## Background
A firm that rents equipment to airports needs a telepresence and guide robot. It approaches passengers, leads them to gates and connects them to staff by video. Rented units are bumped by trolleys, leaned on by children, wiped down daily and moved from site to site. The firm's depot repairs them between rentals.

## Goals
- Drive at 1 m/s on level floors and on 1:12 ramps.
- Carry 3 kg on a tray, and charge a phone laid on it.
- Work 8 hours per charge at an average draw of 24 W.
- Turn a touch screen from 10° below level to 45° above, in under 2 s.
- Notice counter edges 600 to 750 mm high.
- From full speed on a level floor, stop before the wheels reach a stair.
- Stay upright when stopping on a 1:12 ramp.
- Let staff wheel it by hand, switched on or off.

## Constraints
- 2,000 units a year.
- At most 400 mm wide, 500 mm long, 1,150 mm high and 15 kg, so that one person can load it into a van.
- Turn round within an aisle of 800 mm.
- With the robot held, the screen and its mounting take 50 N at the top edge without damage.
- Fit the firm's existing docks, made for 25.2 V batteries: two sprung pins 60 mm apart, 80 mm above the floor, 3 A. The robot may arrive 5 mm off.
- The battery and every wheel can be changed with hand tools while the head stays up.
- Indoor use on hard, dusty floors.
- The maker assembles and tests robots, and has its own machining, printing and electronics benches. Its suppliers cover castings, forgings, mouldings, rubber, extrusions, sheet metal, springs, circuit boards and coatings.

## Design

## What a ramp, a stair and a leaning child ask

I budget 12 kg. The pieces add up to an estimated 13.3 kg, so I work with that figure, and with 16.3 kg when the tray is full.

- **Ramp:** 16.3 × 9.81 × 0.083 = 13 N, plus about 3 N of rolling drag. On 70 mm wheel radius that is 0.57 N m a wheel.
- **Screen:** 50 N at the top edge, 0.118 m up the screen from the tilt axis, gives 6 N m.
- **Mast:** the same push, 0.84 m above the mast's foot joint, gives 42 N m.

## Where the wheels, the mast and the lidar go

| Choice | Taken | Rejected | Why it loses |
|---|---|---|---|
| Wheels | Driven pair ahead, two castors behind | Driven pair in the middle, castors at both ends | With castors 200 mm each way, the foot of a 1:12 ramp hangs the driven wheels 8 mm in the air unless they are sprung |
| Wheel drive | Motor in the hub, no gears | Gear motor | Pushing the robot by hand would turn the gearbox backwards, and gears are heard in a call |
| Mast | Two rails inside loose shells | Shells that carry the head | A cracked shell couldn't come off with the head standing |
| Lidar | In a window through the column's foot | On the nose | The column would hide the way back to the dock |
| Tilt | Gear with slip clutch | Rigid gear train | 6 N m on an 18 mm gear radius is 333 N at the pinion; the gearhead's shaft takes 150 N |

The driven axle lies 228 mm ahead of the castor swivels. The centre of mass is an estimated 85 mm behind the axle and 291 mm up. On an uneven floor a castor lifts, never a driven wheel. The rails leave the lidar blind to the sides.

## Stopping without falling on the screen

Full rated torque of 3.5 N m a wheel would brake with 100 N and pitch the robot forward. I cap torque at 1.2 N m, in the program and again in each motor bridge, where comparators chop the current at 0.96 A of the rated 2.8:

- Force: 2 × 1.2 / 0.07 = 34.3 N.
- Pitching moment: 34.3 × 0.291 = 10 N m. The weight holds 13.3 × 9.81 × 0.085 = 11.1 N m, and barely less on the ramp.
- Distance from 1 m/s, loaded: 16.3 / (2 × 34) = 0.24 m. With the wheels' own inertia I expect 0.26 m, plus 0.05 m if the computer's heartbeat is lost.

Two floor sensors in the nose look 25° down and meet the floor 330 mm ahead of the axle. A chin under the belly, 12 mm above the floor, lands at 12° of pitch as a second defence. It wouldn't catch a full-torque stop down a ramp, so the cap doesn't hang on the program alone.

If the drive board dies, relays load the motors' windings with resistors. The stop's timer alone would first let the robot coast 0.8 m on the level, or about 1 m down the ramp, so a watchdog on that board bypasses it within 0.05 s.

## The hub motor

Each 140 mm wheel turns on two 6002 bearings round a fixed 15 mm axle, clamped under the deck. Braking can put 80 N on a wheel, 28 mm outside the clamp; on the axle's 13 mm waist, with its 8 mm bore and its flat, that is about 13 MPa. A sideways shove that skids the tyre adds up to 80 N at 70 mm, which brings it to about 46 MPa. The motor could give 3.5 N m; the 1.2 N m that its bridge allows is twice the 0.57 needed. Phase and encoder leads leave through the bore. The waist's shoulders hold the wheel's track.

## A head that gives way

A 120:1 gear motor drives 20 and 45 teeth of module 0.8, which gives about 1.5 N m at the head. The head weighs an estimated 1.1 kg, with its centre within 50 mm of the shaft, so it needs at most 0.54 N m.

The clutch has two linings squeezed with 355 N: 355 × 2 × 0.3 × 9.4 mm = 2 N m. At slip the pinion sees 111 N along the teeth, 118 N in all, and the gearhead 0.89 N m of its 1.4 N m peak. A harder push moves the head to its stop, a hardened 3 mm pin on 14 mm radius. The encoder reads the shaft itself, so a slip loses no position.

At the stop, one head hub's flat, 10 mm long and 2.24 mm to each side, may carry all 6 N m. That presses its edge with 3 × 6,000 / (10 × 2.24²) = 360 MPa, or about 430 with the set screw's 4 mm hole through the flat. 6061-T6 yields at 276, so the hubs are of the shaft's steel, which yields above 650 when hardened and tempered.

The screen bracket's legs are 30.5 mm wide. At 2 mm thick one would bend at 295 MPa, and 5052-H32 yields at 193; at 3 mm it is 131 MPa. Held on a strip only 10 mm wide, even 3 mm would see 400 MPa, so each hub's foot is 28 mm wide and has four screws. Across two of their holes the leg sees 6 × 6,000 / (23.7 × 3²) = 169 MPa.

## Rails inside, skins outside

Each rail is a 15 × 25 × 1.5 mm tube. Half of 42 N m on a section modulus of 711 mm³ gives 30 MPa. A riveted brace above the lidar window ties the rails against sideways sway. Dowels set their lean of 7°.

Apart from the tray's 3 kg, the display and some small units, the shells carry only themselves. At 2,000 a year moulds are justified, so the shells have draft, and the body halves have ribs that stop just short of the rails.

| Pieces | Material | Process |
|---|---|---|
| Body halves, base rings, chest, tray, shoulder back, cheeks | PC-ABS | Injection moulded, painted |
| Wheel covers, grilles, head frame and cover | PC-ABS | Injection moulded in colour |
| Belly pan, speaker box | ABS | Injection moulded |
| Nose window, base insert, window liner, neck covers | Black PC | Injection moulded |
| Chassis, lidar pedestal | Steel DC01, 2 mm | Laser-cut, bent, zinc plated |
| Shoulder frame, yokes, battery strap | Aluminium 5052-H32 | Laser-cut, bent |
| Screen bracket, brace, risers, clamp plates | Aluminium 5052-H32 | Laser-cut flat |
| Spine rails | Aluminium 6063-T6 | Sawn tube, drilled in a jig |
| Wheel drum, end shield | Aluminium A380 | Die-cast, seats turned |
| Stator carrier; axle clamp | Aluminium 6061-T6 | Turned; sawn and machined |
| Axle, tilt pinion | Stainless 303 | Turned; pinion hobbed |
| Tilt shaft, clutch hub; head hub | Steel 42CrMo4 | Turned, milled; sawn and machined |
| Tilt gear, charging contacts | Brass C360 | Turned; gear hobbed, contacts nickel plated |
| Tyre | TPU | Injection moulded, bonded |

Bought: display, computers, cameras, lidar, range and proximity sensors, motor parts, tilt gear motor, castors, battery, release cell, loudspeakers and charging coil.

## Power up one leg, data up the other

The battery holds 25.2 × 7.8 = 197 Wh. Supply climbs behind the left rail and data behind the right. One eleven-core cable enters the head through a 10 mm slot, clipped on both sides of the tilt joint with a bow between. The power button is wired straight to the stop circuit, with no software between. A release button opens the brake relays for wheeling by hand. Their four coils take 1.6 W from the battery or, when its protection has cut out, from a 3 V lithium cell on the power board.

## Building and opening it

Wheels, castors, boards and battery go on the chassis. Then come pedestal, rails, shoulder frame with tilt drive, and brace. The shells close round them, and the head goes on last but for the belly pan.

Four screws drop the belly pan and expose battery and castors. With a wheel cover and base ring off too, four clamp screws release a wheel. Its two plugs are drawn first, through the hatch under the base insert. The head stays up throughout.

## Check against the brief

| Target | Verdict |
|---|---|
| 1 m/s, 1:12 ramp | Met: 0.57 of the 1.2 N m that the motor bridges allow |
| 3 kg tray | Met in the drive and braking sums, and in strength: 30 × 136 / 4 = 1,020 N mm on a floor 132 × 2.5 mm is 7 MPa, of about 50 for PC-ABS |
| Phone charging | To be tested: 4.4 mm from coil to phone |
| 8 h at 24 W | 8.2 h on paper; to be tested. Computers, display, lidar and depth cameras take 19.5 W, and phone charging adds 10 W. A pack aged by 3% falls short, so it needs cells of more capacity |
| Screen −10° to +45° in 2 s | Met: −15° to +55° at 60°/s |
| Counter edges | To be tested: 450 mm ahead, the neck's sensors cover about 570 to 785 mm |
| Stop at a stair | To be tested once the sensors look further ahead: 0.31 m against 0.33 m leaves them 0.02 s, and 8 × 8 zones take about 0.07 s to read |
| Upright on ramp | To be tested: 10 against 11.1 N m |
| Wheeling by hand | Met: with the battery cut out, the release cell's 3 × 1.5 × 0.8 = 3.6 Wh hold the relays' 1.6 W for over an hour |
| 2,000 a year | Met by the processes chosen |
| Size | Met: 350 × 453 × 1,001 mm, of 400 × 500 × 1,150 |
| 15 kg | Met at an estimated 13.3 kg, though over my budget |
| 800 mm aisle | Met: about 670 mm swept |
| 50 N on screen | Not shown yet. The hub's flat sees 430 MPa, of more than 650, and the screen bracket 169 of 193. The yokes' feet and the 2 mm frame under them take 50 × 0.25 = 12.5 N m, and the pedestal's feet 46 N m: both must be worked out before release |
| Dock | Met: contact faces 60 mm apart and 80 mm up allow 7.2 mm, where 5 is asked; a 4 A fuse passes the 3 A |
| Depot repairs | Met for battery and castors. Wheels to be tested: the encoder's plug lies 32 mm ahead of the hatch's edge |
| Dust | To be tested: the wheels have no seals but their bearings' own |
| Trolley bumps | To be tested: ribs pass a knock on the nose window to the chassis, but there is no bumper |
| Daily wiping | Open: some cleaners crack PC and PC-ABS, so the firm must name its own for a trial |

Weak spots, and what must change:
- Down a ramp the stop takes about 0.4 m, beyond what the floor sensors see. So does the resistor braking that takes over if the drive board dies: up to 0.45 m on the level with the watchdog's delay, and more down a ramp. The sensors must look further ahead, allowing for their own delay; how flat they can look and still tell a drop from a floor needs a trial.
- Unpowered on a ramp, the robot creeps at about 4 cm/s. It needs a parking brake that the release button lifts, and that shuts only at such a creep: at speed it would add to the 1.2 N m and tip the robot. The release cell must be able to lift it too.
- Only one sensor watches the floor behind, so it reverses at a fifth of full speed. A slanted edge can still reach a castor unseen: each castor needs a sensor behind it.
- There is no separate emergency stop button. One must go into the power button's line, at a place where pressing it doesn't tip the robot: on the back of the head, about 12 N would.
- Standing free with its wheels held, it tips forward under about 11 N at the top of the screen. The chin must move further forward and ballast go low in the tail; whether it then stands a leaning child has to be worked out, within 15 kg.

None of these changes is in the model that follows. Next:
1. Settle stopping, tipping and parking: all of these hold up its release.
2. Place the emergency stop button, and check the release cell against the parking brake's draw, also before release: with too small a cell, a battery that has cut out leaves the brake shut.
3. Work out the yokes' feet, the frame under them and the pedestal's feet for 50 N on the screen, also before release.

design.py (build123d, millimetres) builds the pieces and their assembly, and ends with product, the parts list, where each made piece names the folder of its shop programs. Its other words: bodies: what moves as one, the first standing still; joins: how the copies of a body hold; joints: a tree, each at 0 in the pose drawn; couples: gears, screws, belts and cables; rolls: how it runs on the floor; cables: drawn only; order: each copy with the way it comes from, and how far; show: about six seconds of the product at work; along: threaded on before the wire is fixed; carries: the load of its use; yearly: how many are made in a year; spec: the ratings, loads, sizes and flows of such a product; drives: what moves each axis; tools: tool points with their payload. Part 1 of 4:

FILE: design.py
"""Its left is +x."""

import math
from functools import cache

from build123d import *


X, Y, Z = Vector(1, 0, 0), Vector(0, 1, 0), Vector(0, 0, 1)
SIDES = (1, -1)
FAR = 1200

# Mouldings
WALL = 2.5
SEAM = 0.4  # gap between two shells
LIP, LIP_GAP, STEP = 1.7, 0.2, 3.7  # the lip that lies under the next shell, and its overlap with its own wall
TAPE = 0.1  # bond line
DRAFT = math.tan(math.radians(1))
CORE_DRAFT = math.tan(math.radians(0.7))
WELL_D, WELL_WALL = 8.6, 1.8  # sunk seat of a screw head
CLEAR = {2: 2.4, 2.5: 2.9, 2.9: 3.4, 3: 3.4, 3.5: 4, 4: 4.5, 5: 5.5}
CLINCH_HOLE = {3: 4.2, 4: 5.4, 5: 6.4}
STANDOFF_HOLE, STANDOFF, LOW_STANDOFF = 4.2, 10, 6
BOARD = 1.6
GROMMETS, GROMMET_T = {12: (8, 16), 16: (12, 21), 25: (19, 31)}, 2  # hole: bore, flange; thickness of the panel and of each flange
PEG_HOLE, PEG_D, PEG_WALL = 12, 8.2, 1  # wheel covers and grilles plug into grommets

# Base: side outline (y, z) at the middle; it shrinks toward the sides
BASE = [(0, 20), (-100, 24), (-160, 40), (-195, 62), (-217, 90), (-224, 118), (-213, 145), (-185, 164), (-146, 176), (-70, 187), (46, 194),
        (120, 185), (175, 155), (212, 114), (226, 80), (216, 52), (180, 32), (100, 21)]
BASE_SEAM, BASE_LIP, BASE_EDGE, BASE_HALF = 122, 130, 153, 175  # at the parting; the seams close in by their draft
BASE_CROWN = (0, 70), 0.055, 0.12  # about this point, in length and in height
SKIRT_Z = 46
GATE_PAD = 3.2  # the left lip is this thick where the melt enters, beside the column's foot
RING_FLANGE, RING_BEVEL = 12, 0.6
RING_SCREWS = [(-172, 94), (20, 94), (180, 94)]  # y, z
COVER_PEGS = [(-188, 96), (20, 150), (184, 74)]  # y, z
NOSE_SCREW, NOSE_GRIP, TAIL_SCREW = (101, 127), 20.5, (80, 94)  # x, z; length under the head, which is tightened to 0.4 N m; x, z
NOSE_WINDOW = 168, 62, 119, 14  # width, from z, to z, corner
NOSE_POSTS, POST = [(0, 85), *((s * x, z) for x, z in ((44.6, 85), (44.6, 110), (78, 110)) for s in SIDES)], (6.5, 9, 1.3)  # x, z; width, height and web at the tip
PANE, PANE_FLARE = (74, 12), 0.6  # the flat part of the window before the path camera
CONTACT_AT, CONTACT_Y = (30, 80), 226.5  # x, z
MOUND = [(157, 106, -187, 60), (173, 85, -165, 43), (182, 69, -150, 27)]  # z, half width, front, corner
LEDGE_AT, LEDGE_RISE = (-148, 181), 3  # the insert's seat: y, z and degrees
INSERT_W, INSERT_Y, INSERT_H, INSERT_R, INSERT_EDGE = 128, (-146, 84), 9, 22, 1.5
HATCH_HALF, HATCH_Y, LEDGE_T = INSERT_W / 2 - 6.2, (INSERT_Y[0] + 3, INSERT_Y[1] - 6), 2
HOOK_Y, HOOK_W, BARB = -100, 6, 0.5  # insert and liner snap in, and come out for service
RANGE_PITCH, RANGE_Z, RANGE_Y, RANGE_SLOT = 33, 185.5, -139.8, (7, 3.6)
WINDOW_TOP, WINDOW_R, LINER, BEZEL = 320, 25, 1.6, 1
LINER_BARB = (65.25, 16, 242), 10, 12  # behind the front shell's edge: place, lean, length
THROAT, BROW = (121, 302, 18), 2.5  # the opening under the liner's brow: width, top, corner; the brow's thickness
PAN_TOP, PAN_FLOOR = (45, 149, -168, 203, 34), (20, 138, -118, 168, 24)  # z, half width, front, back, corner
PAN_SCREWS = [(s * x, y) for x, y in ((34, -104), (40, 66)) for s in SIDES]
SKID_TOP, SKID_SOLE = (45, 110, -167, -72, 14), (12, 104, -148, -130, 8)  # the pan's chin lands at 12 degrees of pitch, before the robot balances

# Column: rows (z, half width, front, back, corner)
LEAN, SPINE_AT = 7, (45, 200)  # the column's middle line: degrees forward, through y, z
COLUMN = [(215, 91, 15, 71, 12), (300, 92, 0, 62, 12), (400, 93.5, -17, 53, 12), (500, 95, -33, 50, 12), (590, 96, -44, 56, 12)]
FOOT = [(176, 131, -23, 92, 36), (184, 112, -4, 83, 26), (190, 101, 7, 77, 19), (198, 94.5, 13, 73.5, 14), (207, 91.7, 14.7, 71.7, 12.5), COLUMN[0]]
COLUMN_BOW, COLUMN_WALL = 800, 3
COLUMN_SCREWS, SPIGOT = [(s * 58, y, z) for y, z in ((7, 360), (-20, 530)) for s in SIDES], 2.5  # each front boss enters a cup on the rear shell's well
RIB_X, RIB_Z, RIB = 74, (500, 530), 1.5
LAP, LAP_SHARE, LAP_SPAN = 2.8, (0.5, 0.55), (112, 170)  # the rear shell's lip: length; share of the wall outside the rebate and the lip; out to x, down to z
SIDE_RIBS = 250, 310, 440, 520  # heights

# Shoulder
SHOULDER = [(5, 558), (-35, 562), (-54, 580), (-57, 615), (-48, 655), (-30, 700), (-6, 748), (18, 774), (55, 785), (120, 787), (185, 787),
            (214, 781), (223, 760), (204, 718), (160, 655), (110, 603), (60, 570)]
SHOULDER_SEAM, SHOULDER_LIP, SHOULDER_EDGE, GRILLE_H, CHEEK_BEVEL = 97, 104, 131, 6, 1.6
SHOULDER_CROWN = (170, 745), 0.07, 0.066
TRAY_Y, TRAY_Z = 45, 762  # the tray's seams to chest and back
DISH = 168, 68, 200, 779, 18  # width, front, back, floor, corner
TRAY_RIM = 154, 204, 800, 5  # width, y, top, corner
TRAY_SCREWS = [(s * 68, y) for y in (88, 180) for s in SIDES]
BACK_SCREWS = [(s * 42, 182) for s in SIDES]
CHEST_SCREW = 66, 732  # x, z
CHEEK_SCREWS = [(32, 728), (160, 722), (48, 626)]  # y, z
GRILLE_PEGS = [(-15, 605), (45, 761), (190, 755)]  # y, z
PRY_Y, PRY_NOTCH = 22, (15, 3)  # under each grille
MID_AT, TWEETER_AT, TWEETER_D = (92, 706), (8, 664), 28  # y, z
BOX = 104, 60, 164, 682  # speaker box: width, front, back, floor
BOX_SCREWS = [(s * 60, y) for y in (70, 154) for s in SIDES]
BOX_FLANGE, GASKET = 3, 1.4
COIL_Y, COIL_D, COIL_STANDOFF, COIL_GAP = 160, 50, 20, 0.4  # the coil stands on the frame, just under the dish
COIL_SCREWS = [(s * 31, COIL_Y + 12) for s in SIDES]

# Neck and tilt drive
PIVOT = Vector(0, 18, 876)
TILT, TILT_RANGE, OVERRUN = 20, (-15, 55), 1.5  # degrees from upright; the pin stops the head before its edge meets the neck
NECK_HALF, NECK_WALL, BARREL_R, TONGUE_Z, TONGUE_R = 53, 2.2, 23, 693, 14
NECK = [(-25, 662), (-43, 672), (-35, 699), (-23, 726), (-9, 752), (4, 775), (13, 801), (10, 828), (1, 853),
        *((PIVOT.Y - BARREL_R * math.cos(math.radians(a)), PIVOT.Z + BARREL_R * math.sin(math.radians(a))) for a in range(0, 181, 30)),
        (47, 852), (54, 820), (58, 785), (58, 750), (35, 705), (0, 672)]
NECK_UNDER = [(-26, 650), (-26, 692), (7, 752), (11, 764), (120, 764), (120, 650)]  # where it is open, inside the shoulder
NECK_SCREW = 17, 800  # x, z
TONGUE_BEVEL, TONGUE_END = 1.5, (0, -36.4, 696, -25, 0)  # a spot on a front wall: x, y, z, and the degrees that it faces down and to the side
NECK_RANGE, RANGE_WINDOW, RANGE_GAP = (0, -24.8, 722, -6, 0), 1.6, 0.4  # the range sensors' line of sight, the cover's thickness over them, and the air under it
RANGE_RIBS, CABLE_SLOT = (9, 24, 40.2), 10  # x; the width of the head cable's way through neck and head
YOKE_X, YOKE_T, YOKE_Y, YOKE_R, YOKE_SCREW = 28, 3, (24, 52), 19, (14, (30, 44))
MODULE, PINION_TEETH, GEAR_TEETH, GEAR_X, GEAR_W, PINION_W, PINION_HUB = 0.8, 20, 45, 37, 5, 6, 5
MOTOR_AT = PIVOT + Vector(0, 10, -24)
MOTOR_D, MOTOR_L, MOTOR_PILOT, MOTOR_PCD, MOTOR_SHAFT = 26, 52, 13, 20, 5
SHAFT_D, SHAFT_HALF, HUB_X = 6, 69, 58
FLAT, MOTOR_FLAT, FLAT_PLAY = 1, 0.5, 0.03
TILT_BEARING = 6, 19, 6, 22, 1.5  # F626: bore, outside, width, flange, flange width
TILT_SEAT = TILT_BEARING[1] - 0.01  # a light press fit
CLIP_X, STOP_R, STOP_PLAY = -33.2, 14, 0.2
PIN_D, PIN_HOLE = 3, 2.98  # hardened dowels, ISO 8734 m6, pressed into reamed holes
PIN_L, SHAFT_SLEEVE = 8, (6.2, 8, 50)  # the head cable runs past a loose nylon sleeve: bore, outside, length
HUB_W, HUB_T, HUB_TOP, HUB_PITCH = 25, 10, 10, 17
HUB_REACH, HUB_SOLE, HUB_SPREAD = 28, 6, 18  # the hub's foot reaches outward over the bracket's leg: width, thickness, and from its inner screws to its outer ones

# Head, in its own frame: y up the screen, z back from the glass
HEAD_W, HEAD_H, HEAD_R, HEAD_T, HEAD_WALL = 266, 192, 36, 12, 2
HEAD_PIVOT = -22, 42
SCREEN, SCREEN_Y, PANEL, GLASS_T = (218, 136), 3, (228, 149, 4), 1.1
REBATE, GLASS_GAP, GLASS_TAPE, GLASS_RIB = 1.3, 0.7, 0.5, (5.8, 7)  # from the rim; the gap and the foam tape take up the frame's shrinkage in the cold
HUMP = [(12.2, 265, -95.5, 95.5, 36), (20, 254, -89, 90, 36), (28, 231, -77, 81, 35), (38, 199, -61, 69, 32), (49, 172, -47, 58, 26), (57, 154, -39, 51, 20)]  # z, width, from y, to y, corner
NOTCH_HALF, NOTCH_TOP = 54.5, 2.5
BRACKET_Z, BRACKET_T = 20, 3
BRACKET_SCREWS = [(s * x, y) for x, y in ((76, -44), (76, 44)) for s in SIDES]
COVER_SCREWS = [(s * x, y) for x, y in ((100, -52), (92, 60)) for s in SIDES]
LENS_Y, LENSES = 83, [(-7, 9), (6, 3), (-53, 6), *((56 + 10 * k, 4) for k in range(5))]  # x, diameter
CAMERAS, CAMERA_T = {"main": (-2, 24, 10), "wide": (LENSES[2][0], 10, 10), "face": (LENSES[5][0], 50, 9)}, 8.5  # x, width, height
VENTS, VENT_PITCH, VENT = [(0, 76.5, 25), (74, -69, 6), (-74, -69, 6)], 5, (12, 2)  # x, y, count
HEAT_PAD, HEAT_PAD_X = (24, 30, 3.5), 28
MICS, MIC_Y, MIC_BOOT = (-45, -15, 15, 45), 66, 4
BUTTON_Y, BUTTON_X, COMPUTER_Y, COMPUTER_HOLES = 30, {"power": 0, "release": -26}, 30, (88, 32)
PLUG_WINDOW = 28, 23, 53  # in the bracket, under the head cable's socket: width, from y, to y
HEAD_CABLE_D, HEAD_CLIP_Y, FRAME_CLIP_Y = 5, 14.5, 68  # a clip grips the head cable on each side of the tilt joint
P_CLIP, P_CLIP_SCREW = (10, 1.2, 15.5), 10.5  # band width, thickness, and from the cable's axis to the legs' end and to the screw

# Chassis
SHEET, DECK_Z = 2, 76
DECK_TOP = DECK_Z + SHEET
DECK_HALF, DECK_Y, FLANGE_TOP, FRONT_TOP, FRONT_NOTCH = 112, (-192, 200), 104, 137, (88, 119)
DECK_HOLES = [(0, -98, 25), (50, 36, 16), (-50, 36, 16)]  # x, y, diameter, with grommets
CASTOR_AT, RISER = (66, 143), 6
BATTERY, BATTERY_Y, BATTERY_PAD = (210, 72, 42), -22, 2
BATTERY_Z = DECK_Z - BATTERY_PAD - BATTERY[2]
STRAP_W, STRAP_T = 56, 1.5
STRAP_SCREWS = [(s * 18, BATTERY_Y + k * 50) for s in SIDES for k in SIDES]
DRIVE_BOARD, POWER_BOARD, NAV_BOARD, SHOULDER_BOARD = (-147, 132, 68), (-28, 112, 80), (140, 84, 92), (122, 166, 54)  # y, width, length
BOARD_EDGE, SHOULDER_EDGE_X, NAV_EDGE_X = 4.5, 21, 13.5  # from a board's edge to its screws; from the shoulder board's ends; from the computer's sides
BATTERY_PLUG = DECK_HOLES[1][0], BATTERY_Y + BATTERY[1] / 2, 55
RELEASE_CELL = (0, -30), (44, 20, 19)  # x, y; the size of its holder, which stands on the power board
CAMERA_Z, EYE, EYE_WINDOW, EYE_HOLES = 108, (22, 12, 7), 1.3, 16
CAMERA, CAMERA_R, CAMERA_LENSES = (80, 18, 12), 5, [(-30, 9), (-8, 6), (30, 9)]  # lenses: x, diameter
NOSE_EYES = [(60, -220.9, 110, 6.5, 3.5), (68, -215.2, 93, 25, 3.5)]  # one pair looks ahead; one sees the floor 330 ahead of the axle, out to the tyres' tracks
TAIL_EYE_Y, TAIL_HOLE = 186, (45, 186, 12)
LIDAR_Y, PEDESTAL_TOP, PEDESTAL_Y, PEDESTAL_FOOT = 36, 172, (4, 76), 90
LIDAR_D, LIDAR_DOME, LIDAR_NECK, LIDAR_TOP, LIDAR_HOLES = 64, 54, 222, 264, 36
PEDESTAL_SCREWS = [(s * 79, y) for y in (24, 66) for s in SIDES]
RAIL_X, RAIL, RAIL_Z = 78, (15, 25, 1.5), (86, 670)  # width, depth, wall
RAIL_BOLTS, SPACER_D, SPACER_WALL = (110, 144, 618, 642), 8, 1
RAIL_PINS, RAIL_PIN, RAIL_MITRE = (94, 160, 606, 654), (4, 20), 45  # dowels set the lean of mast and shoulder; the mitred tops lead the frame on
RAIL_PIN_HOLE, PEDESTAL_PIN_HOLE, FRAME_PIN_SLOT, FRAME_FOOT = 3.98, 4.05, 4.1, 594
PEDESTAL_PIN_SLOT = 6, 4.15  # height, width
TRUNK_D, TIES, TIE = 4, (230, 414, 586), (3.6, 1.2)  # the cable behind each rail; heights, width and thickness of its ties
BRACE_T, BRACE_Z, BRACE_WAIST, BRACE_WINDOWS, BRACE_WINDOW_D = 1.5, (328, 578), (46, 397, 540), (372, 450, 528), 54  # waist: half width, from z, to z
RIVETS, RIVET_HOLE = (338, 386, 549, 569), 4.1  # heights
FRAME_Z, FRAME_Y, FRAME_LIP = 750, (14, 194), 722
FRAME_TOP, FRAME_X = FRAME_Z + SHEET, RAIL_X + RAIL[0] / 2 + SHEET

# Hub motor, along its own z from the inner face
WHEEL_D, AXLE_Y, WHEEL_X, WHEEL_W, TYRE_Z = 140, -85, 115, 38, (3, 31)
WHEEL_ROOM = 72, 60  # the belly pan and the front shell's lips keep clear of the tyres: this far each way from the axle, up to z
AXLE_D, AXLE_BORE, AXLE_FLAT, AXLE_TAIL, COLLAR_D = 15, 8, 6, -62, 18
WHEEL_BEARING = 15, 32, 9  # 6002
COLLAR_Z, END_FLOAT = (11.5, 26), 0.3  # between the bearings; the collar is shorter by the float
DRUM_D, DRUM_BORE, DRUM_PCD, DRUM_SCREWS = 125, 113, 119, 6
SHIELD_T, SHIELD_D, SHIELD_HUB, SHIELD_HUB_D = 3, 129, 14.5, 40  # its rim is the tyre's shoulder
WHEEL_MAGNET, TILT_MAGNET = (36, 42, 3), (SHAFT_D, 28, 4)  # bore, outside, width
STATOR_D, STATOR_BORE, STATOR_Z, AIR_GAP = 101, 70, (11.5, 26.5), 0.5
WEB_Z, CARRIER_HUB, LEAD_Z, LEAD_HOLE = (20.5, 24.5), 26, 16.5, 7
ENCODER, ENCODER_R, ENCODER_HOLES = (28, 14), 21, 20
CLAMP_X, CLAMP, CLAMP_HOLES, CLAMP_PLATE = 80, (48, 40, 18), (34, 28), (50, 44, 6)  # the plate backs the deck, which alone would bend round the axle
RANGE_BOARD = 80, 16

FRAME_HOLES = [(s * 58, 40, 16) for s in SIDES]
NOSE_HOLE = CAMERA_Z, 12  # z, diameter
CAMERA_SCREWS = [(s * 22, CAMERA_Z) for s in SIDES]
WASHER = 0.5

# Loudspeakers: width, depth, cut-out, screw pitch, screw hole, basket, magnet, its thickness, its hole, plates
MID = 52, 32, 48, 42, 3.4, 18, 40, 8, 20, 3
WOOFER = 78, 34, 73, 63, 4, 20, 50, 8, 22, 3
MID_CUT, MID_PITCH, WOOFER_CUT, WOOFER_PITCH = *MID[2:4], *WOOFER[2:4]

# Keyed sockets on the boards, from each board's middle
DRIVE_SOCKETS = {"supply": (0, 27), "left motor": (24, 27), "right motor": (-24, 27), "left encoder": (24, -28), "right encoder": (-24, -28), "link": (0, -28)}
POWER_SOCKETS = {"battery": (36, 33), "dock": (48, 27), "drive": (30, -33), "computer": (-40, -16), "trunk": (-30, 33), "control": (5, -34)}
SHOULDER_SOCKETS = {"data": (-52, -27), "encoder": (-38.5, -27), "motor": (-20.5, -27), "head": (2, -27), "range": (23.5, -27), "woofer": (36.5, -27), "supply": (49, -27),
                    "left": (83, 0), "right": (-83, 0), "coil": (-45, 27)}  # side entry: the mouths
# On the computers: x, y, series and poles; no two on one computer are alike
SERIES = {"XH": (2.5, 4.9, 5.8, 7), "PH": (2, 3.9, 4.5, 6), "GH": (1.25, 4.5, 4.3, 4.2), "SH": (1, 3, 2.9, 4.3),
          "PH side": (2, 3.9, 4.8, 7.6), "FFC": (0.5, 5, 2, 4)}  # JST, and 0.5 mm flat cable: pitch, width beyond the pitches, thickness, length along the plug
NAV_SOCKETS = {"camera": (-15, -41, "XH", 4), "lidar": (2, -41, "PH", 6), "range": (18, -41, "SH", 7),
               "supply": (-36, -29, "XH", 2), "link": (-36, -16, "PH", 4), "right eye": (-36, -2, "GH", 4), "right floor": (-36, 11, "GH", 5), "trunk": (-36, 26, "PH", 5),
               "control": (36, -25, "PH", 7), "left eye": (36, -7, "GH", 6), "left floor": (36, 9, "GH", 7), "tail floor": (36, 26, "GH", 8)}
HEAD_SOCKETS = {"wide": (-33.5, 18, "FFC", 14), "display": (-14, 18, "FFC", 40), "main": (7, 18, "FFC", 20), "microphones": (20, 18, "FFC", 8), "face": (32.5, 18, "FFC", 18),
                "power": (38, 0, "PH", 2), "release": (-38, 0, "PH", 3), "head": (0, 21.6, "PH side", 11)}  # the head cable's lies underneath
DRIVE_LEAD = "GO", "ARMED", "BRAKE_N", "VMOT", "GND", "LOGIC", "COIL"  # the poles from the power board to the drive board
ENCODER_SOCKET, RANGE_EYE, RANGE_CHIP = (0, 3.6), 5.5, (4.4, 2.4, 1)

# Swivel castor
CASTOR_D = 50  # wheel diameter
CASTOR_W = 20  # tread width
CASTOR_H = 70  # total height, floor to plate top
CASTOR_PL = 60  # plate length
CASTOR_PW = 60  # plate width
CASTOR_PT = 2  # plate thickness
CASTOR_HX = 48  # bolt holes apart, along the plate's length
CASTOR_HY = 48  # bolt holes apart, along its width
CASTOR_HOLE = 6.2  # bolt hole
CASTOR_OFF = 23  # axle behind the swivel axis
CASTOR_HUB = 25  # hub length, between the fork's legs
CASTOR_AXLE = 6  # axle bolt
CASTOR_T = 2  # fork sheet thickness
CASTOR_RACE = 40  # diameter of the swivel bearing
CASTOR_RH = 8  # height of the swivel bearing

# Blind rivet
RIVET_D = 4  # body diameter
RIVET_GRIP = BRACE_T + RAIL[2]  # stack that it is set in
RIVET_HEAD = 8.4  # head diameter
RIVET_RIM = 0.59  # thickness of the head's rim, over the sheet
RIVET_CROWN = 1.7  # height of the head over the sheet
RIVET_SINK = 0  # depth of the 120 degree countersink, 0 for a dome head
RIVET_BULB = 5.8  # diameter of the set blind end
RIVET_MANDREL = 2.45  # mandrel diameter

# Standoff under the path camera
PILLAR_M = 3  # both threads, major diameter
PILLAR_PITCH = 0.5  # thread pitch
PILLAR_L = 12  # length of the hexagon, the height that it gives
PILLAR_STUD = 6  # stud length
PILLAR_AF = 5.5  # width across flats
PILLAR_DEPTH = 6  # female thread depth
CAMERA_Y = DECK_Y[0] - PILLAR_L  # the camera's back
PANE_Y = CAMERA_Y - CAMERA[2] - GASKET

# ---------------------------------------------------------------- Outer forms


def on(at, way=Z, x=None):
    """A place at a point, with its z along way."""
    return Location(Plane(origin=at, z_dir=way, x_dir=x))


def spine(z):
    """The y of the column's middle line at height z."""
    return SPINE_AT[0] - (z - SPINE_AT[1]) * math.tan(math.radians(LEAN))


def block(x=(-FAR, FAR), y=(-FAR, FAR), z=(-FAR, FAR)):
    return Solid.make_box(*(abs(b - a) for a, b in (x, y, z)), Plane((min(x), min(y), min(z))))


def across(points, half=FAR):
    """A side outline (y, z), drawn out along x."""
    return Solid.extrude(Face(Wire.make_polygon([(-half, *p) for p in points])), X * 2 * half)


def peg(at, way, d, length, taper=0.0):
    plane = Plane(origin=at, z_dir=way)
    return Solid.make_cone(d / 2, d / 2 + taper * length, length, plane) if taper else Solid.make_cylinder(d / 2, length, plane)


def rounded(plane, width, low, high, r):
    """A rounded rectangle, centred in x and from low to high in y of the plane."""
    wire = Wire.make_rect(width, high - low, Plane((0, (low + high) / 2, 0)))
    return plane * Face(wire).fillet_2d(r, wire.vertices()).outer_wire()


def tapered(plane, width, low, high, r, length, taper=0.0):
    """The same outline drawn out from the plane; it grows by taper a side."""
    g = taper * abs(length)
    return Solid.make_loft([rounded(plane, width, low, high, r), rounded(plane.offset(length), width + 2 * g, low - g, high + g, max(r + g, 0.5))], ruled=True)


def under_wall(spot, depth, s=1):
    """A plane at that depth under a spot of a front wall, on side s; its z points in and its y up."""
    x, y, z, down, out = spot
    inward = Y.rotate(Axis.X, down).rotate(Axis.Z, s * out)
    return Plane((s * x, y, z), Z.cross(inward), inward).offset(depth)


def seat(plane, width, high, r, length, taper=0.1):
    """A rounded rectangle drawn out from a slanted plane. It spreads so that the mould opens along y."""
    g, drift = taper * abs(length), length * plane.y_dir.Y / plane.z_dir.Y
    return Solid.make_loft([rounded(plane, width, -high / 2, high / 2, r),
                            rounded(plane.offset(length), width + 2 * g, min(drift, 0) - high / 2 - g, max(drift, 0) + high / 2 + g, r + g)], ruled=True)


def well(at, way, t=0.0, length=110):
    """A sunk screw seat that bears at a point and opens along way: its outside, or that moved in by t."""
    return peg(Vector(at) + way * t, way, WELL_D + 2 * (WELL_WALL - t), length + t, CORE_DRAFT)


def boss(at, way, screw, length=40):
    return peg(at, way, 2.2 * screw, length, CORE_DRAFT)


def pilot(at, way, screw, depth):
    """The cored hole for a thread-forming screw."""
    return peg(Vector(at) - way, way, 0.82 * screw, depth + 1, -CORE_DRAFT * 0.75)


def screw_hole(at, way, screw, length=4):
    return peg(Vector(at) - way, way, CLEAR[screw], length + 1)


def grommet_seats(x, s, places):
    """Holes for grommets in the side wall at x, spot-faced to the thickness of their groove."""
    return [peg((s * (x - depth), *at), X * s, d, depth + 1) for at in places for d, depth in ((PEG_HOLE, WALL + 1), (GROMMETS[PEG_HOLE][1] + 1, WALL - GROMMET_T))]


def cover_pegs(x, s, places, t=0.0):
    """Pegs that pass those grommets: their outside, or their core with a wall of t."""
    tip = x - WALL - GROMMET_T - 1.5
    if t:
        return [peg((s * (tip - 1), *at), X * s, PEG_D - 2 * t, 40, -CORE_DRAFT) for at in places]
    return [peg((s * (tip + 1.5), *at), X * s, PEG_D, 40, CORE_DRAFT) + peg((s * (tip + 1.5), *at), -X * s, PEG_D, 1.5, -0.3) for at in places]


def faired(points, count=56):
    """Even steps along the smooth closed curve through the points."""
    curve = Edge.make_spline([Vector(p) for p in points], periodic=True)
    return [tuple(curve @ (k / count))[:2] for k in range(count)]


def inset(points, t):
    """A closed, clockwise outline, moved in by t."""
    out = []
    for a, p, b in zip(points[-1:] + points[:-1], points, points[1:] + points[:1]):
        way = ((Vector(p) - Vector(a)).normalized() + (Vector(b) - Vector(p)).normalized()).normalized()
        out.append((p[0] + t * way.Y, p[1] - t * way.X))
    return out


def shrunk(points, about, in_y, in_z):
    return [(about[0] + (y - about[0]) * in_y, about[1] + (z - about[1]) * in_z) for y, z in points]


def ring(x, points, lean=0.0):
    """The closed curve through a side outline, at x; lean turns its plane about the upright through the pivot."""
    return Wire([Edge.make_spline([Vector(x + lean * (y - PIVOT.Y), y, z) for y, z in points], periodic=True, parameters=list(range(len(points) + 1)))])


def crowned(outline, crown, f, t=0.0):
    """The side outline at the share f of the half width, moved in by t."""
    return inset(shrunk(faired(outline), crown[0], 1 - crown[1] * f * f, 1 - crown[2] * f * f), t)


def plan(z, half, front, back, r, bow, mid, lean=math.radians(2)):
    """A level section: bowed front and back, round corners, and sides that lean in from the parting at mid."""
    edges = []
    for y, s in ((front, 1), (back, -1)):
        cx = half - r
        for _ in range(4):
            cy = abs(y - mid) - bow + math.sqrt((bow - r) ** 2 - cx * cx)
            cx = half - cy * math.tan(lean) - r / math.cos(lean)
        top = math.acos(cx / (bow - r))
        side = [(half, 0), *((cx + r * math.cos(a), cy + r * math.sin(a)) for a in (lean, (lean + top) / 2, top))]
        p = [Vector(-s * u, mid - s * v, z) for u, v in (*side, (0, abs(y - mid)), *((-u, v) for u, v in side[::-1]))]
        edges += [Edge.make_line(*p[:2]), *(Edge.make_three_point_arc(*p[k:k + 3]) for k in (1, 3, 5)), Edge.make_line(*p[7:])]
    return Wire(edges)


@cache
def base_form(t=0.0):
    return Solid.make_loft([ring(f * BASE_EDGE, crowned(BASE, BASE_CROWN, f, t)) for f in (-1.05, -0.5, 0, 0.5, 1.05)])


@cache
def shoulder_form(t=0.0):
    return Solid.make_loft([ring(f * SHOULDER_EDGE, crowned(SHOULDER, SHOULDER_CROWN, f, t)) for f in (-1.05, -0.5, 0, 0.5, 1.05)])


def band(half):
    return block(x=(-half, half))


def drafted_band(half):
    """What lies within half of the middle at the body's parting, and a little less toward nose and tail."""
    edge = [(half - CORE_DRAFT * abs(y), SPINE_AT[0] + y) for y in (-300, 0, 300)]
    return Solid.extrude(Face(Wire.make_polygon([*edge, *((-x, y) for x, y in edge[::-1])])), Z * 300)


@cache
def with_lips(form, seam, lip, depth, band=band):
    """The middle of a form, stepped down to a lip at each seam. depth: 0 is its outside, 1 the room within."""
    half, end = seam - SEAM / 2 - depth * STEP, lip + depth * 12
    return (form(depth * WALL) & band(half)) + (form(WALL + LIP_GAP + depth * LIP) & band(end))


def column_section(row, t, slope=0.0):
    z, half, front, back, r = row
    side, drop = t * math.cos(slope), t * math.sin(slope)
    return plan(z - drop, half - side, front + side, back - side, r - side, COLUMN_BOW, spine(z - drop))


@cache
def column_form(t=0.0):
    top = COLUMN[-1]
    return Solid.make_loft([column_section(row, t) for row in (*COLUMN[:-1], (top[0] + 4 * abs(t), *top[1:]))])


@cache
def body_form(depth):
    """Base, mound, foot and column as one body."""
    t, thick = depth * WALL, depth * COLUMN_WALL
    slopes = [math.atan2(a[1] - b[1], b[0] - a[0]) for a, b in zip(FOOT[:1] + FOOT[:-2], FOOT[1:])] + [0]
    foot = Solid.make_loft([column_section(row, thick, slope) for row, slope in zip(FOOT, slopes)]) & drafted_band(BASE_SEAM - 6 - t)
    mound = Solid.make_loft([plan(z - 1.2 * t, half - t / 2, front + t / 2, 34 - t, r, 900, -40, 0.01) for z, half, front, r in MOUND])
    return with_lips(base_form, BASE_SEAM, BASE_LIP, depth, drafted_band) + mound.rotate(Axis((0, *LEDGE_AT), X), LEDGE_RISE) + foot + column_form(thick)


def ledge(y):
    """Height of the insert's seat: it rises to the parting, and by its draft behind it."""
    rise = math.tan(math.radians(LEDGE_RISE))
    return LEDGE_AT[1] + rise * (min(y, SPINE_AT[0]) - LEDGE_AT[0]) + CORE_DRAFT * max(y - SPINE_AT[0], 0)


def above_ledge(gap=0.0):
    return across([*((y, ledge(y) + gap) for y in (-240, SPINE_AT[0], 140)), (140, 400), (-240, 400)])


def arch(t=0.0):
    """The lidar window, drawn along y with its draft."""
    return tapered(Plane.XZ.offset(-100), INSERT_W + SEAM - 2 * t, 100, WINDOW_TOP - t, WINDOW_R - t, 330, CORE_DRAFT)


def hatch(grow=0.0):
    """The opening under the insert."""
    return tapered(Plane.XY.offset(150), INSERT_W - 12 + 2 * grow, HATCH_Y[0] - grow, HATCH_Y[1] + grow, INSERT_R - 6 + grow, 52) & drafted_band(HATCH_HALF + grow)


def under_skirt(lift=0.0):
    """What lies below the body's lower edge, which rises toward each end for draft."""
    return across([(-260, -50), (-260, SKIRT_Z + 3 + lift), (SPINE_AT[0], SKIRT_Z - 5 + lift), (260, SKIRT_Z + 2 + lift), (260, -50)])


def behind(gap):
    """All that lies behind the parting of the body."""
    return across([(spine(0) + gap, 0), (spine(700) + gap, 700), (400, 700), (400, 0)])


def nose_opening(grow=0.0):
    width, low, high, r = NOSE_WINDOW
    return tapered(Plane.XZ.offset(170), width + 2 * grow, low - grow, high + grow, r + grow, 80)


def rail_ribs(side):
    """Ribs that hold a body half against the rails."""
    face = [(spine(z) + side * (RAIL[1] / 2 / math.cos(math.radians(LEAN)) + LIP_GAP), z) for z in RIB_Z]
    ribs = []
    for s in SIDES:
        tip = Wire.make_polygon([(s * RIB_X + k * RIB / 2, *face[i]) for k, i in ((-1, 0), (1, 0), (1, 1), (-1, 1))])
        root = Wire.make_polygon([(s * RIB_X + k * (RIB / 2 + 0.4), face[i][0] + side * 45, face[i][1] + (2 * i - 1) * 6) for k, i in ((-1, 0), (1, 0), (1, 1), (-1, 1))])
        ribs.append(Solid.make_loft([tip, root], ruled=True))
    return ribs


def side_ribs():
    """Ribs of the front shell that lie against the rails' outer faces. Each ends in a finger, which keeps the rear shell's lip in its rebate."""
    ribs, inside = [], RAIL_X + RAIL[0] / 2 + LIP_GAP
    for z in SIDE_RIBS:
        wall = max(point.X for face in column_form(COLUMN_WALL).faces() for point, _ in face.find_intersection_points(Axis((0, spine(z), z), X)))
        groove = behind(-LAP - LIP_GAP) - band(wall - LIP_GAP)
        ribs += [tapered(Plane((s * (inside + 5), spine(z) - SEAM, z), X, -Y), 10, -RIB / 2, RIB / 2, 0.5, 45, CORE_DRAFT * 0.75) - groove for s in SIDES]
    return ribs


def lap(share, length):
    """What lies within that share of the wall, from the rear shell's edge forward by length."""
    half, low = LAP_SPAN
    grow = length - LAP
    return body_form(share) & ((block(x=(-half - grow, half + grow), z=(low, COLUMN[-1][0] + grow)) & behind(-length)) - behind(SEAM / 4))


def dome_form(s, t=0.0):
    """The wheel cover's dome."""
    edge, rim = crowned(BASE, BASE_CROWN, 1, 1.5), BASE_EDGE + TAPE + 1.5
    dome = Solid.make_loft([ring(s * (BASE_HALF - (BASE_HALF - rim) * f * f - t), shrunk(edge, (0, 95), f, f)) for f in (1, 0.85, 0.65, 0.45, 0.25, 0.08)])
    return dome if t else dome + Solid.make_loft([ring(s * (BASE_EDGE + TAPE), inset(edge, -0.8)), ring(s * rim, edge)], ruled=True)


def grille_form(s, t=0.0):
    x = SHOULDER_EDGE + TAPE
    return Solid.make_loft([ring(s * (x - t), crowned(SHOULDER, SHOULDER_CROWN, 1, 2 + 0.4 * t)), ring(s * (x + GRILLE_H - t / 2), crowned(SHOULDER, SHOULDER_CROWN, 1, 6 + 0.4 * t))], ruled=True)


def dish(t=0.0):
    width, front, back, floor, r = DISH
    return tapered(Plane.XY.offset(floor - t), width + 2 * t, front - t, back + t, r + t, 22, 0.15)


def neck_opening(t=0.0):
    """The tongue's outline, seen from the front."""
    return tapered(Plane.XZ.offset(-62), 2 * (NECK_HALF + SEAM - t) + 1.2, TONGUE_Z - 1.2 + t, 960, TONGUE_R - t, 130, -CORE_DRAFT)


@cache
def neck_form(side, t=0.0):
    """The neck, with the draft of its front (-1) or rear (1) cover."""
    outline = faired(NECK, 64)
    steps = [(t, t)] if t else [(0, 3), (0.4, 1.5), (1.5, 0.4), (3, 0)]  # in from the side, and in from the outline
    rings = [ring(s * (NECK_HALF - dx), inset(outline, d), -s * side * DRAFT) for s in SIDES for dx, d in steps[::s]]
    return Solid.make_loft(rings, ruled=True) & neck_opening(t + SEAM / 2)


@cache
def hump_form(t=0.0):
    """The back of the head."""
    rows = []
    for a, row, b in zip(HUMP[:1] + HUMP[:-1], HUMP, HUMP[1:] + HUMP[-1:]):
        z, width, low, high, r = row
        side = t * math.hypot(1, (a[1] - b[1]) / 2 / (b[0] - a[0]))
        rows.append(rounded(Plane.XY.offset(z), width - 2 * side, low + side, high - side, r - side))
    form = Solid.make_loft(rows)
    return (form & block(z=(0, HUMP[-1][0] - t))) + Solid.extrude(Face(rows[0]), -Z * 2) if t else form


def notch(t=0.0):
    """Room for the neck in the back of the head."""
    return tapered(Plane.XY.offset(8), 2 * (NOTCH_HALF + t), -130, NOTCH_TOP + t, 2 + t, 55, CORE_DRAFT)


def speaker_box_form(t=0.0):
    width, front, back, floor = BOX
    return tapered(Plane.XY.offset(floor + t), width - 2 * t - 4, front + t + 2, back - t - 2, 10 - t, FRAME_Z - GASKET - floor, 1.5 * DRAFT)


def tub(floor, top, t, front_wall, back_wall):
    """A loft from a floor row to a top row, or the room within it. The walls: how many t each end moves in, at the floor and at the top."""
    rows = [(floor[0] + t, floor, 0.6, 0), (top[0], top, 1.1, 1), (top[0] + t, top, 1.1, 1)][:3 if t else 2]
    return Solid.make_loft([rounded(Plane.XY.offset(z), 2 * (half - side * t), front + front_wall[k] * t, back - back_wall[k] * t, r - side * t)
                            for z, (_, half, front, back, r), side, k in rows], ruled=True)


def pan_form(t=0.0):
    return tub(PAN_FLOOR, PAN_TOP, t, (1.2, 2.2), (1, 1.8)) + tub(SKID_SOLE, SKID_TOP, t, (0.6, 1.2), (0.3, 2))


def insert_form(t=0.0):
    top = across([(-240, 100), *((y, ledge(SPINE_AT[0]) + (y - SPINE_AT[0]) * math.tan(math.radians(LEDGE_RISE)) + INSERT_H - t) for y in (-240, 140)), (140, 100)])
    return tapered(Plane.XY.offset(175), INSERT_W - 2 * t, INSERT_Y[0] + t, INSERT_Y[1] - t, INSERT_R - t, 40, -DRAFT) & top


def liner_span():
    """The depth of the column at the window."""
    return across([(17.5, 180), (-7.5, 335), (58, 335), (72, 180)])


def under_liner():
    """What lies below the liner's feet, which stand just over the insert."""
    return across([(-60, 150), *((y, ledge(0) + y * math.tan(math.radians(LEDGE_RISE)) + INSERT_H + SEAM) for y in (-60, 120)), (120, 150)])


def slab(plane, outline, t, length):
    """The side outline of a form at its edge, moved in by t and drawn along x."""
    return Solid.extrude(Face(ring(plane, inset(outline, t))), X * length)


# ---------------------------------------------------------------- Shells of base and column


def lip_top(x):
    """Height of the body's lip at the parting."""
    return max(point.Z for face in base_form(WALL + LIP_GAP).faces() for point, _ in face.find_intersection_points(Axis((x, SPINE_AT[0], 0), Z)))


def gate_pad(side):
    """Leads the melt from the gate through the thin lip into the wall; it runs out as the lip falls away."""
    outline = [(BASE_LIP + 1, GATE_PAD), (BASE_SEAM, GATE_PAD), (BASE_SEAM - STEP + 0.8, LIP - 0.4), (BASE_SEAM - STEP + 0.8, 0), (BASE_LIP + 1, 0)]
    section = Wire.make_polygon([(x, SPINE_AT[0] - side * 5, lip_top(x) - below) for x, below in outline])
    return Solid.extrude(Face(section), Vector(0, side, -CORE_DRAFT) * 130)


def body_half(side):
    """The front (-1) or rear (1) shell of base and column, before its own features."""
    keep = behind(SEAM / 4) if side > 0 else block() - behind(-SEAM / 4)
    outer = (body_form(0) & keep) - under_skirt()
    return outer, body_form(1) - gate_pad(side), [arch() & above_ledge(), hatch()]


def wheel_rooms():
    reach, top = WHEEL_ROOM
    return [block(x=(s * (WHEEL_X - 3), s * 200), y=(AXLE_Y - reach, AXLE_Y + reach), z=(0, top)) for s in SIDES]


def make_body_front():
    outer, room, windows = body_half(-1)
    screws = [Vector(s * NOSE_SCREW[0], DECK_Y[0], NOSE_SCREW[1]) for s in SIDES]
    pillars = [peg(at, -Y, 9, 40, CORE_DRAFT) + well(at - Y * (NOSE_GRIP - WALL), -Y, length=20) for at in screws]
    with BuildPart() as shell:
        add(outer)
        add((room + lap(LAP_SHARE[0], LAP + LIP_GAP)).cut(*rail_ribs(-1), *side_ribs(), *(boss(at, -Y, 3.5) for at in COLUMN_SCREWS), *pillars), mode=Mode.SUBTRACT)
        add([*windows, nose_opening(), *wheel_rooms()], mode=Mode.SUBTRACT)
        add([pilot(at, -Y, 3.5, 12.2) for at in COLUMN_SCREWS], mode=Mode.SUBTRACT)
        add([peg(at + Y, -Y, CLEAR[4], 40, CORE_DRAFT) for at in screws], mode=Mode.SUBTRACT)
        add([peg(at - Y * NOSE_GRIP, -Y, WELL_D, 20, CORE_DRAFT) for at in screws], mode=Mode.SUBTRACT)  # each head bears on a whole ring
    return shell.part


def rear_wells(t):
    return [well(at, Y, t) for at in (*COLUMN_SCREWS, *((s * TAIL_SCREW[0], DECK_Y[1], TAIL_SCREW[1]) for s in SIDES))]


def make_body_rear():
    outer, room, windows = body_half(1)
    contacts = [Vector(s * CONTACT_AT[0], CONTACT_Y, CONTACT_AT[1]) for s in SIDES]
    parting = Face.make_rect(FAR, FAR, Plane((0, spine(400) + SEAM / 4, 400), X, Y.rotate(Axis.X, LEAN)))
    with BuildPart() as shell:
        add(outer)
        add([peg(at, -Y, 20, 4, 0.3) for at in contacts])  # pads for the charging contacts
        add([peg(at, Y, WELL_D + 2 * WELL_WALL, spine(at[2]) - at[1] + 2, CORE_DRAFT) for at in COLUMN_SCREWS])
        add(room.cut(*rail_ribs(1), *rear_wells(0), *(peg(at - Y * 4, Y, 11, 3.5, 0.3) for at in contacts)), mode=Mode.SUBTRACT)
        add(lap(LAP_SHARE[1], LAP) - [Solid.extrude(face, -Y * 2 * LAP) for face in (body_form(1) & parting).faces()])
        add([peg(at, -Y, WELL_D + 3, SPIGOT, -DRAFT) - peg(at, -Y, 2.2 * 3.5 + LIP_GAP, SPIGOT, 0.1) for at in COLUMN_SCREWS])
        add([*windows, *rear_wells(WELL_WALL)], mode=Mode.SUBTRACT)
        add([screw_hole(at, Y, 3.5) for at in COLUMN_SCREWS] + [screw_hole((s * TAIL_SCREW[0], DECK_Y[1], TAIL_SCREW[1]), Y, 4) for s in SIDES], mode=Mode.SUBTRACT)
        add([screw_hole(at, -Y, 4, 6) for at in contacts], mode=Mode.SUBTRACT)
    return shell.part


def side_face(shape, s):
    """Its flat face that lies furthest toward side s."""
    return shape.faces().filter_by(GeomType.PLANE).sort_by(Axis.X)[-1 if s > 0 else 0]


def ring_wells(s, t):
    return [well((s * DECK_HALF, y, z), X * s, t, 50) for y, z in RING_SCREWS]


def base_ring(s):
    """The band between the seam and the wheel cover; its flange and three wells lie under that cover."""
    inner = BASE_EDGE - WALL
    webs = [block(y=(-300, RING_SCREWS[0][0] + 10), z=(0, RING_SCREWS[0][1] + 12)), block(y=(RING_SCREWS[1][0] - 14, RING_SCREWS[1][0] + 14), z=(RING_SCREWS[1][1] - 12, 300)),
            block(y=(RING_SCREWS[2][0] - 12, 300), z=(0, RING_SCREWS[2][1] + 12))]
    with BuildPart() as shell:
        add(base_form() & block(x=(0, s * BASE_EDGE)))
        chamfer(side_face(shell, s).edges(), RING_BEVEL)
        add([drafted_band(BASE_SEAM + SEAM / 2), block(z=(-FAR, SKIRT_Z))], mode=Mode.SUBTRACT)
        add(base_form(WALL) & block(x=(0, s * inner)), mode=Mode.SUBTRACT)
        add(slab(s * (inner - 1), crowned(BASE, BASE_CROWN, 1), RING_FLANGE, s * 6).cut(*webs), mode=Mode.SUBTRACT)
        add(peg((s * (inner - 1), AXLE_Y, WHEEL_D / 2), X * s, DRUM_D + 8, 6), mode=Mode.SUBTRACT)  # room for the hub motor
        add([w & block(x=(0, s * (BASE_EDGE - 1))) for w in ring_wells(s, 0)])
        add(ring_wells(s, WELL_WALL) + [screw_hole((s * DECK_HALF, y, z), X * s, 4) for y, z in RING_SCREWS], mode=Mode.SUBTRACT)
        add(grommet_seats(BASE_EDGE, s, COVER_PEGS), mode=Mode.SUBTRACT)
    return shell.part


def make_base_ring_left():
    return base_ring(1)


def make_base_ring_right():
    return base_ring(-1)


def plugs(x, s, places, room):
    """Hollow pegs, ended within a cover's wall."""
    reach = room + block(x=(0, s * (x + 2)))
    return [(outside - core) & reach for outside, core in zip(cover_pegs(x, s, places), cover_pegs(x, s, places, PEG_WALL))]


def gate_place(form, s, way):
    """The point of a cover's rim that lies furthest along way, as a plane with y along way and z outward."""
    rim = side_face(form, -s).outer_wire()
    return Plane(max((rim @ (k / 400) for k in range(400)), key=way.dot), way.cross(X * s), X * s)


def gate_land(form, s, way):
    """A small flat on the rim, where the gate is cut off."""
    return tapered(gate_place(form, s, way), 9, -1.6, 0.2, 0.6, 1.9, -DRAFT)


def wheel_cover(s):
    with BuildPart() as cover:
        add([dome_form(s) & block(z=(SKIRT_Z, FAR)), gate_land(dome_form(s), s, Y)])
        add(dome_form(s, 2.2), mode=Mode.SUBTRACT)
        add(plugs(BASE_EDGE, s, COVER_PEGS, dome_form(s, 1.1)))
    return cover.part


def make_wheel_cover_left():
    return wheel_cover(1)


def make_wheel_cover_right():
    return wheel_cover(-1)


def pan_wells(t):
    return [well((x, y, DECK_Z), -Z, t, DECK_Z - PAN_FLOOR[0] - 1) for x, y in PAN_SCREWS]


def pan_openings():
    castors = [peg((s * CASTOR_AT[0], CASTOR_AT[1], 0), Z, 102, 60) for s in SIDES]
    return wheel_rooms() + castors + [tapered(Plane((0, TAIL_EYE_Y, 0)), 32, -16, 12, 5, 60)]


def make_belly_pan():
    with BuildPart() as pan:
        add(pan_form())
        add(pan_form(WALL), mode=Mode.SUBTRACT)
        add(pan_wells(0))
        add([tapered(Plane((s * (BATTERY[0] / 2 + 15), 0, PAN_FLOOR[0] + 1)), 28, -0.9, 0.9, 0.8, 22, -CORE_DRAFT) for s in SIDES])  # stops beside the battery
        add([tapered(Plane((x, 0, PAN_TOP[0] - 1)), RIB, SKID_TOP[2], y, 0.7, SKID_SOLE[0] - PAN_TOP[0], CORE_DRAFT * 0.75) & pan_form(WALL / 2) for x, y in PAN_SCREWS[:2]])  # from the skid to the front wells
        add(pan_wells(WELL_WALL) + [screw_hole((x, y, DECK_Z), -Z, 4) for x, y in PAN_SCREWS], mode=Mode.SUBTRACT)
        add(pan_openings(), mode=Mode.SUBTRACT)
    return pan.part


def eye_seats():
    """Each proximity sensor lies in a recess, flat against a thin part of the window; its tape parts sender from receiver."""
    return [seat(under_wall(spot, EYE_WINDOW, s), EYE[0] + 0.2, EYE[1] + 0.2, 2, 3.5) for spot in NOSE_EYES for s in SIDES]


def pane_recesses():
    """Behind and before the flat pane that the path camera looks through: the seat of its boot, and the flared mouth."""
    inner, (width, high) = Plane((0, PANE_Y, CAMERA_Z), X, -Y), PANE
    return [tapered(inner, CAMERA[0] + 1, -CAMERA[1] / 2 - 0.5, CAMERA[1] / 2 + 0.5, CAMERA_R + 0.5, -5, 2 * DRAFT),
            tapered(inner.offset(EYE_WINDOW), width, -high / 2, high / 2, CAMERA_R, 6, PANE_FLARE)]


def nose_posts():
    """Crossed ribs that stand on the chassis' front flange, so that a kick doesn't load the tape."""
    width, high, web = POST
    return [tapered(Plane((x, DECK_Y[0], z), X, -Y), u, -v / 2, v / 2, 0.6, 35, CORE_DRAFT * 0.75) for x, z in NOSE_POSTS for u, v in ((width, web), (web, high))]


def make_nose_window():
    land = tapered(Plane((0, PANE_Y, CAMERA_Z), X, -Y), CAMERA[0] + 2, -CAMERA[1] / 2 - 1, CAMERA[1] / 2 + 1, CAMERA_R + 1, 6, 0.1)
    with BuildPart() as window:
        add(base_form(1) & nose_opening(-SEAM / 2))
        add(base_form(WALL + TAPE) & nose_opening(4))  # flange, taped behind the shell
        add(base_form(WALL + 1.6), mode=Mode.SUBTRACT)
        add([rib & base_form(WALL + 1) for rib in (land, *nose_posts())])
        add(eye_seats() + pane_recesses(), mode=Mode.SUBTRACT)
    return window.part


def lidar_ring(t=0.0):
    return peg((0, LIDAR_Y, ledge(LIDAR_Y) + INSERT_H - 5 - t / 2), Z, 92 - 2.25 * t, 9.5 - 0.6 * t, -0.35)


def range_holes():
    return [tapered(Plane((k * RANGE_PITCH, INSERT_Y[0] - 6, RANGE_Z), X, Y), RANGE_SLOT[0], -RANGE_SLOT[1] / 2, RANGE_SLOT[1] / 2, 1.6, 8.4) for k in (-1, 0, 1)]


def hook_place(s):
    """At the hatch's side edge, on the ledge: x points outward and y up."""
    x = HATCH_HALF - CORE_DRAFT * (SPINE_AT[0] - HOOK_Y)
    return Plane((s * x, HOOK_Y, ledge(HOOK_Y)), X * s, -Y.rotate(Axis.X, LEDGE_RISE) * s)

def insert_hook(s):
    """Its barb leads in at 30 degrees and lets go at 45."""
    plane, catch = hook_place(s), LIP_GAP - TAPE - LEDGE_T
    side = [(-5, INSERT_H - 1), (2, INSERT_H - 1), (2, TAPE), (-LIP_GAP, TAPE), (-LIP_GAP, catch), (BARB, catch - LIP_GAP - BARB), (BARB, catch - 1), (-0.4, catch - 2.6), (-5, catch - 2.6)]
    blade = tapered(Plane(plane.origin + X * s * (BARB - 1.4) / 2 - Z * 5), BARB + 1.4, -HOOK_W / 2, HOOK_W / 2, 0.2, 15, CORE_DRAFT)
    return blade & Solid.extrude(Face(Wire.make_polygon([plane.from_local_coords((u, v, -HOOK_W)) for u, v in side])), plane.z_dir * 2 * HOOK_W)


def board_guides():
    """Slotted posts for the ends of the range board, which goes up to the slots' ends. They also place the insert in the hatch."""
    (width, high), mid, top = RANGE_BOARD, RANGE_Y - BOARD / 2, RANGE_Z - RANGE_EYE + RANGE_BOARD[1] / 2
    posts = [tapered(Plane((s * (width / 2 - 0.6), mid, top + 1)), 3.8, HATCH_Y[0] + LIP_GAP - mid, 2.2, 0.5, -11, -CORE_DRAFT * 0.75) for s in SIDES]
    slot = tapered(Plane((0, mid, top)), width + 2 * TAPE, -BOARD / 2 - TAPE / 2, BOARD / 2 + TAPE / 2, 0.1, -high, CORE_DRAFT * 0.75)
    return [post - slot for post in posts]


def make_base_insert():
    with BuildPart() as insert:
        add(insert_form() & above_ledge(TAPE))
        fillet(insert.faces().sort_by(SortBy.AREA)[-1].edges(), INSERT_EDGE)
        add(lidar_ring())
        fillet(insert.faces().sort_by(Axis.Z)[-1].edges(), INSERT_EDGE)
        add([insert_form(2), lidar_ring(2), peg((0, LIDAR_Y, 170), Z, LIDAR_D + 2, 60)], mode=Mode.SUBTRACT)
        add([*board_guides(), *(insert_hook(s) for s in SIDES)])
        add([tapered(Plane((s * 36, HATCH_Y[1] - LIP_GAP, ledge(HATCH_Y[1]) - LEDGE_T)), 8, -1.1, 0, 0.4, INSERT_H + 2.3, CORE_DRAFT * 0.75) for s in SIDES])  # tabs at the hatch's rear edge
        add(range_holes(), mode=Mode.SUBTRACT)
    return insert.part


def barb_place(s):
    """On a leg of the liner, behind the front shell's edge: x points outward and y back."""
    (x, y, z), lean, _ = LINER_BARB
    return Plane((s * x, y, z), X * s, Z.rotate(Axis.X, lean) * s)


def make_window_liner():
    """Its bezel lies on the front shell, and a barb on each leg catches behind it; pinching the legs frees it."""
    width, top, r = THROAT
    bore = tapered(Plane.XZ.offset(-80), INSERT_W + SEAM - 2 * LINER + 1, 100, WINDOW_TOP - LINER + 0.5, WINDOW_R - LINER, 100, -CORE_DRAFT)  # opens toward the back
    above_foot = across([(-20, FOOT[-1][0] + 0.5), (30, FOOT[-1][0] + 2), (30, 400), (-20, 400)])
    with BuildPart() as liner:
        add(arch(TAPE) & liner_span())
        add((arch(-BEZEL) & liner_span() & above_foot) - column_form(-TAPE))
        with BuildSketch(*(barb_place(s) for s in SIDES)):
            Polygon((-1, 0), (BARB, 0), (BARB, 1), (-0.3, 4), (-1, 4), align=None)
        extrude(amount=LINER_BARB[2] / 2, both=True)
        add([block(x=(-0.15, 2), y=(-COLUMN_WALL - 0.35, -1), z=(-9, 9)).moved(Location(barb_place(s))) for s in SIDES], mode=Mode.SUBTRACT)  # a flat on the bezel's back, for the barb's slide
        add(bore & liner_span().moved(Location(Y * BROW)), mode=Mode.SUBTRACT)
        add([tapered(Plane.XZ.offset(-40), width, 100, top, r, 60), under_liner()], mode=Mode.SUBTRACT)
    return liner.part


# ---------------------------------------------------------------- Shells of shoulder, neck and head


def shoulder_middle(depth):
    return with_lips(shoulder_form, SHOULDER_SEAM, SHOULDER_LIP, depth)


def chest_zone(grow=0.0):
    return across([(-100, 500), (-100, 820), (TRAY_Y - SEAM / 2 + grow, 820), (TRAY_Y - SEAM / 2 + grow, 640), (-29 + grow, 600), (-29 + grow, 500)])


def make_chest():
    screws = [Vector(s * CHEST_SCREW[0], FRAME_Y[0], CHEST_SCREW[1]) for s in SIDES]
    with BuildPart() as chest:
        add(shoulder_middle(0) & chest_zone())
        add(shoulder_middle(1).cut(*(boss(at, -Y, 3.5) for at in screws)), mode=Mode.SUBTRACT)
        add([column_form(-SEAM), neck_opening(-SEAM / 2)], mode=Mode.SUBTRACT)
        add([pilot(at, -Y, 3.5, 23) for at in screws], mode=Mode.SUBTRACT)
    return chest.part


def tray_wells(t):
    return [well((x, y, FRAME_TOP), Z, t, DISH[3] - FRAME_TOP - 1) for x, y in TRAY_SCREWS]


def make_tray():
    width, y, top, corner = TRAY_RIM
    with BuildPart() as tray:
        add(shoulder_middle(0) & block(y=(TRAY_Y + SEAM / 2, FAR), z=(TRAY_Z + SEAM / 2, FAR)))
        add(tapered(Plane.XY.offset(780), width, y - 0.5, y + 2.5, 1.2, top - 779, -DRAFT) & tapered(Plane.XZ.offset(-y - 5), width, 760, top, corner, 10))  # rim that keeps things on
        add([shoulder_middle(1) - dish(WALL), dish(), neck_opening(-SEAM / 2) & block(y=(0, 59))], mode=Mode.SUBTRACT)
        add(tray_wells(0))
        add(tray_wells(WELL_WALL) + [screw_hole((x, y, FRAME_TOP), Z, 4) for x, y in TRAY_SCREWS], mode=Mode.SUBTRACT)
    return tray.part


def back_wells(t):
    return [well((x, y, FRAME_Z), -Z, t, 160) for x, y in BACK_SCREWS]


def make_shoulder_back():
    with BuildPart() as back:
        add(shoulder_middle(0) & block(y=(43, FAR), z=(0, TRAY_Z - SEAM / 2)))
        add(shoulder_middle(1).cut(*back_wells(0)), mode=Mode.SUBTRACT)
        add([column_form(-SEAM), *back_wells(WELL_WALL), *(screw_hole((x, y, FRAME_Z), -Z, 4) for x, y in BACK_SCREWS)], mode=Mode.SUBTRACT)
        with BuildSketch(Plane.XY.offset(560)):  # sound slots under the woofer
            with Locations((0, 106)), GridLocations(9, 1, 9, 1):
                SlotOverall(36, 4, rotation=90)
        extrude(amount=110, mode=Mode.SUBTRACT)
    return back.part


def cheek_wells(s, t):
    return [well((s * FRAME_X, y, z), X * s, t, SHOULDER_EDGE - FRAME_X - 1) for y, z in CHEEK_SCREWS]


def mid_screws(s):
    return [Vector(s * SHOULDER_EDGE, MID_AT[0] + a * MID_PITCH / 2, MID_AT[1] + b * MID_PITCH / 2) for a in SIDES for b in SIDES]


def cheek(s):
    """The shoulder's side; its flat wall is the baffle of a midrange speaker and a tweeter."""
    with BuildPart() as side:
        add(shoulder_form() & block(x=(s * (SHOULDER_SEAM + SEAM / 2), s * SHOULDER_EDGE)))
        chamfer(side_face(side, s).edges(), CHEEK_BEVEL)
        add(shoulder_form(WALL) & block(x=(0, s * (SHOULDER_EDGE - WALL))), mode=Mode.SUBTRACT)
        add(cheek_wells(s, 0) + [peg(at - X * s * 8, X * s, 6, 7, CORE_DRAFT) for at in mid_screws(s)])
        add(cheek_wells(s, WELL_WALL) + [screw_hole((s * FRAME_X, y, z), X * s, 4) for y, z in CHEEK_SCREWS], mode=Mode.SUBTRACT)
        add([peg(at + X * s, -X * s, 2.25, 10, CORE_DRAFT) for at in mid_screws(s)], mode=Mode.SUBTRACT)
        add([peg((s * 120, *at), X * s, d, 20) for at, d in ((MID_AT, MID_CUT), (TWEETER_AT, TWEETER_D - 4))], mode=Mode.SUBTRACT)
        add(grommet_seats(SHOULDER_EDGE, s, GRILLE_PEGS), mode=Mode.SUBTRACT)
    return side.part


def make_cheek_left():
    return cheek(1)


def make_cheek_right():
    return cheek(-1)


def pry_notch(s):
    """In the grille's lower rim."""
    width, depth = PRY_NOTCH
    return block(x=(s * (SHOULDER_EDGE - 1), s * (SHOULDER_EDGE + TAPE + depth)), y=(PRY_Y - width / 2, PRY_Y + width / 2), z=(560, 595))
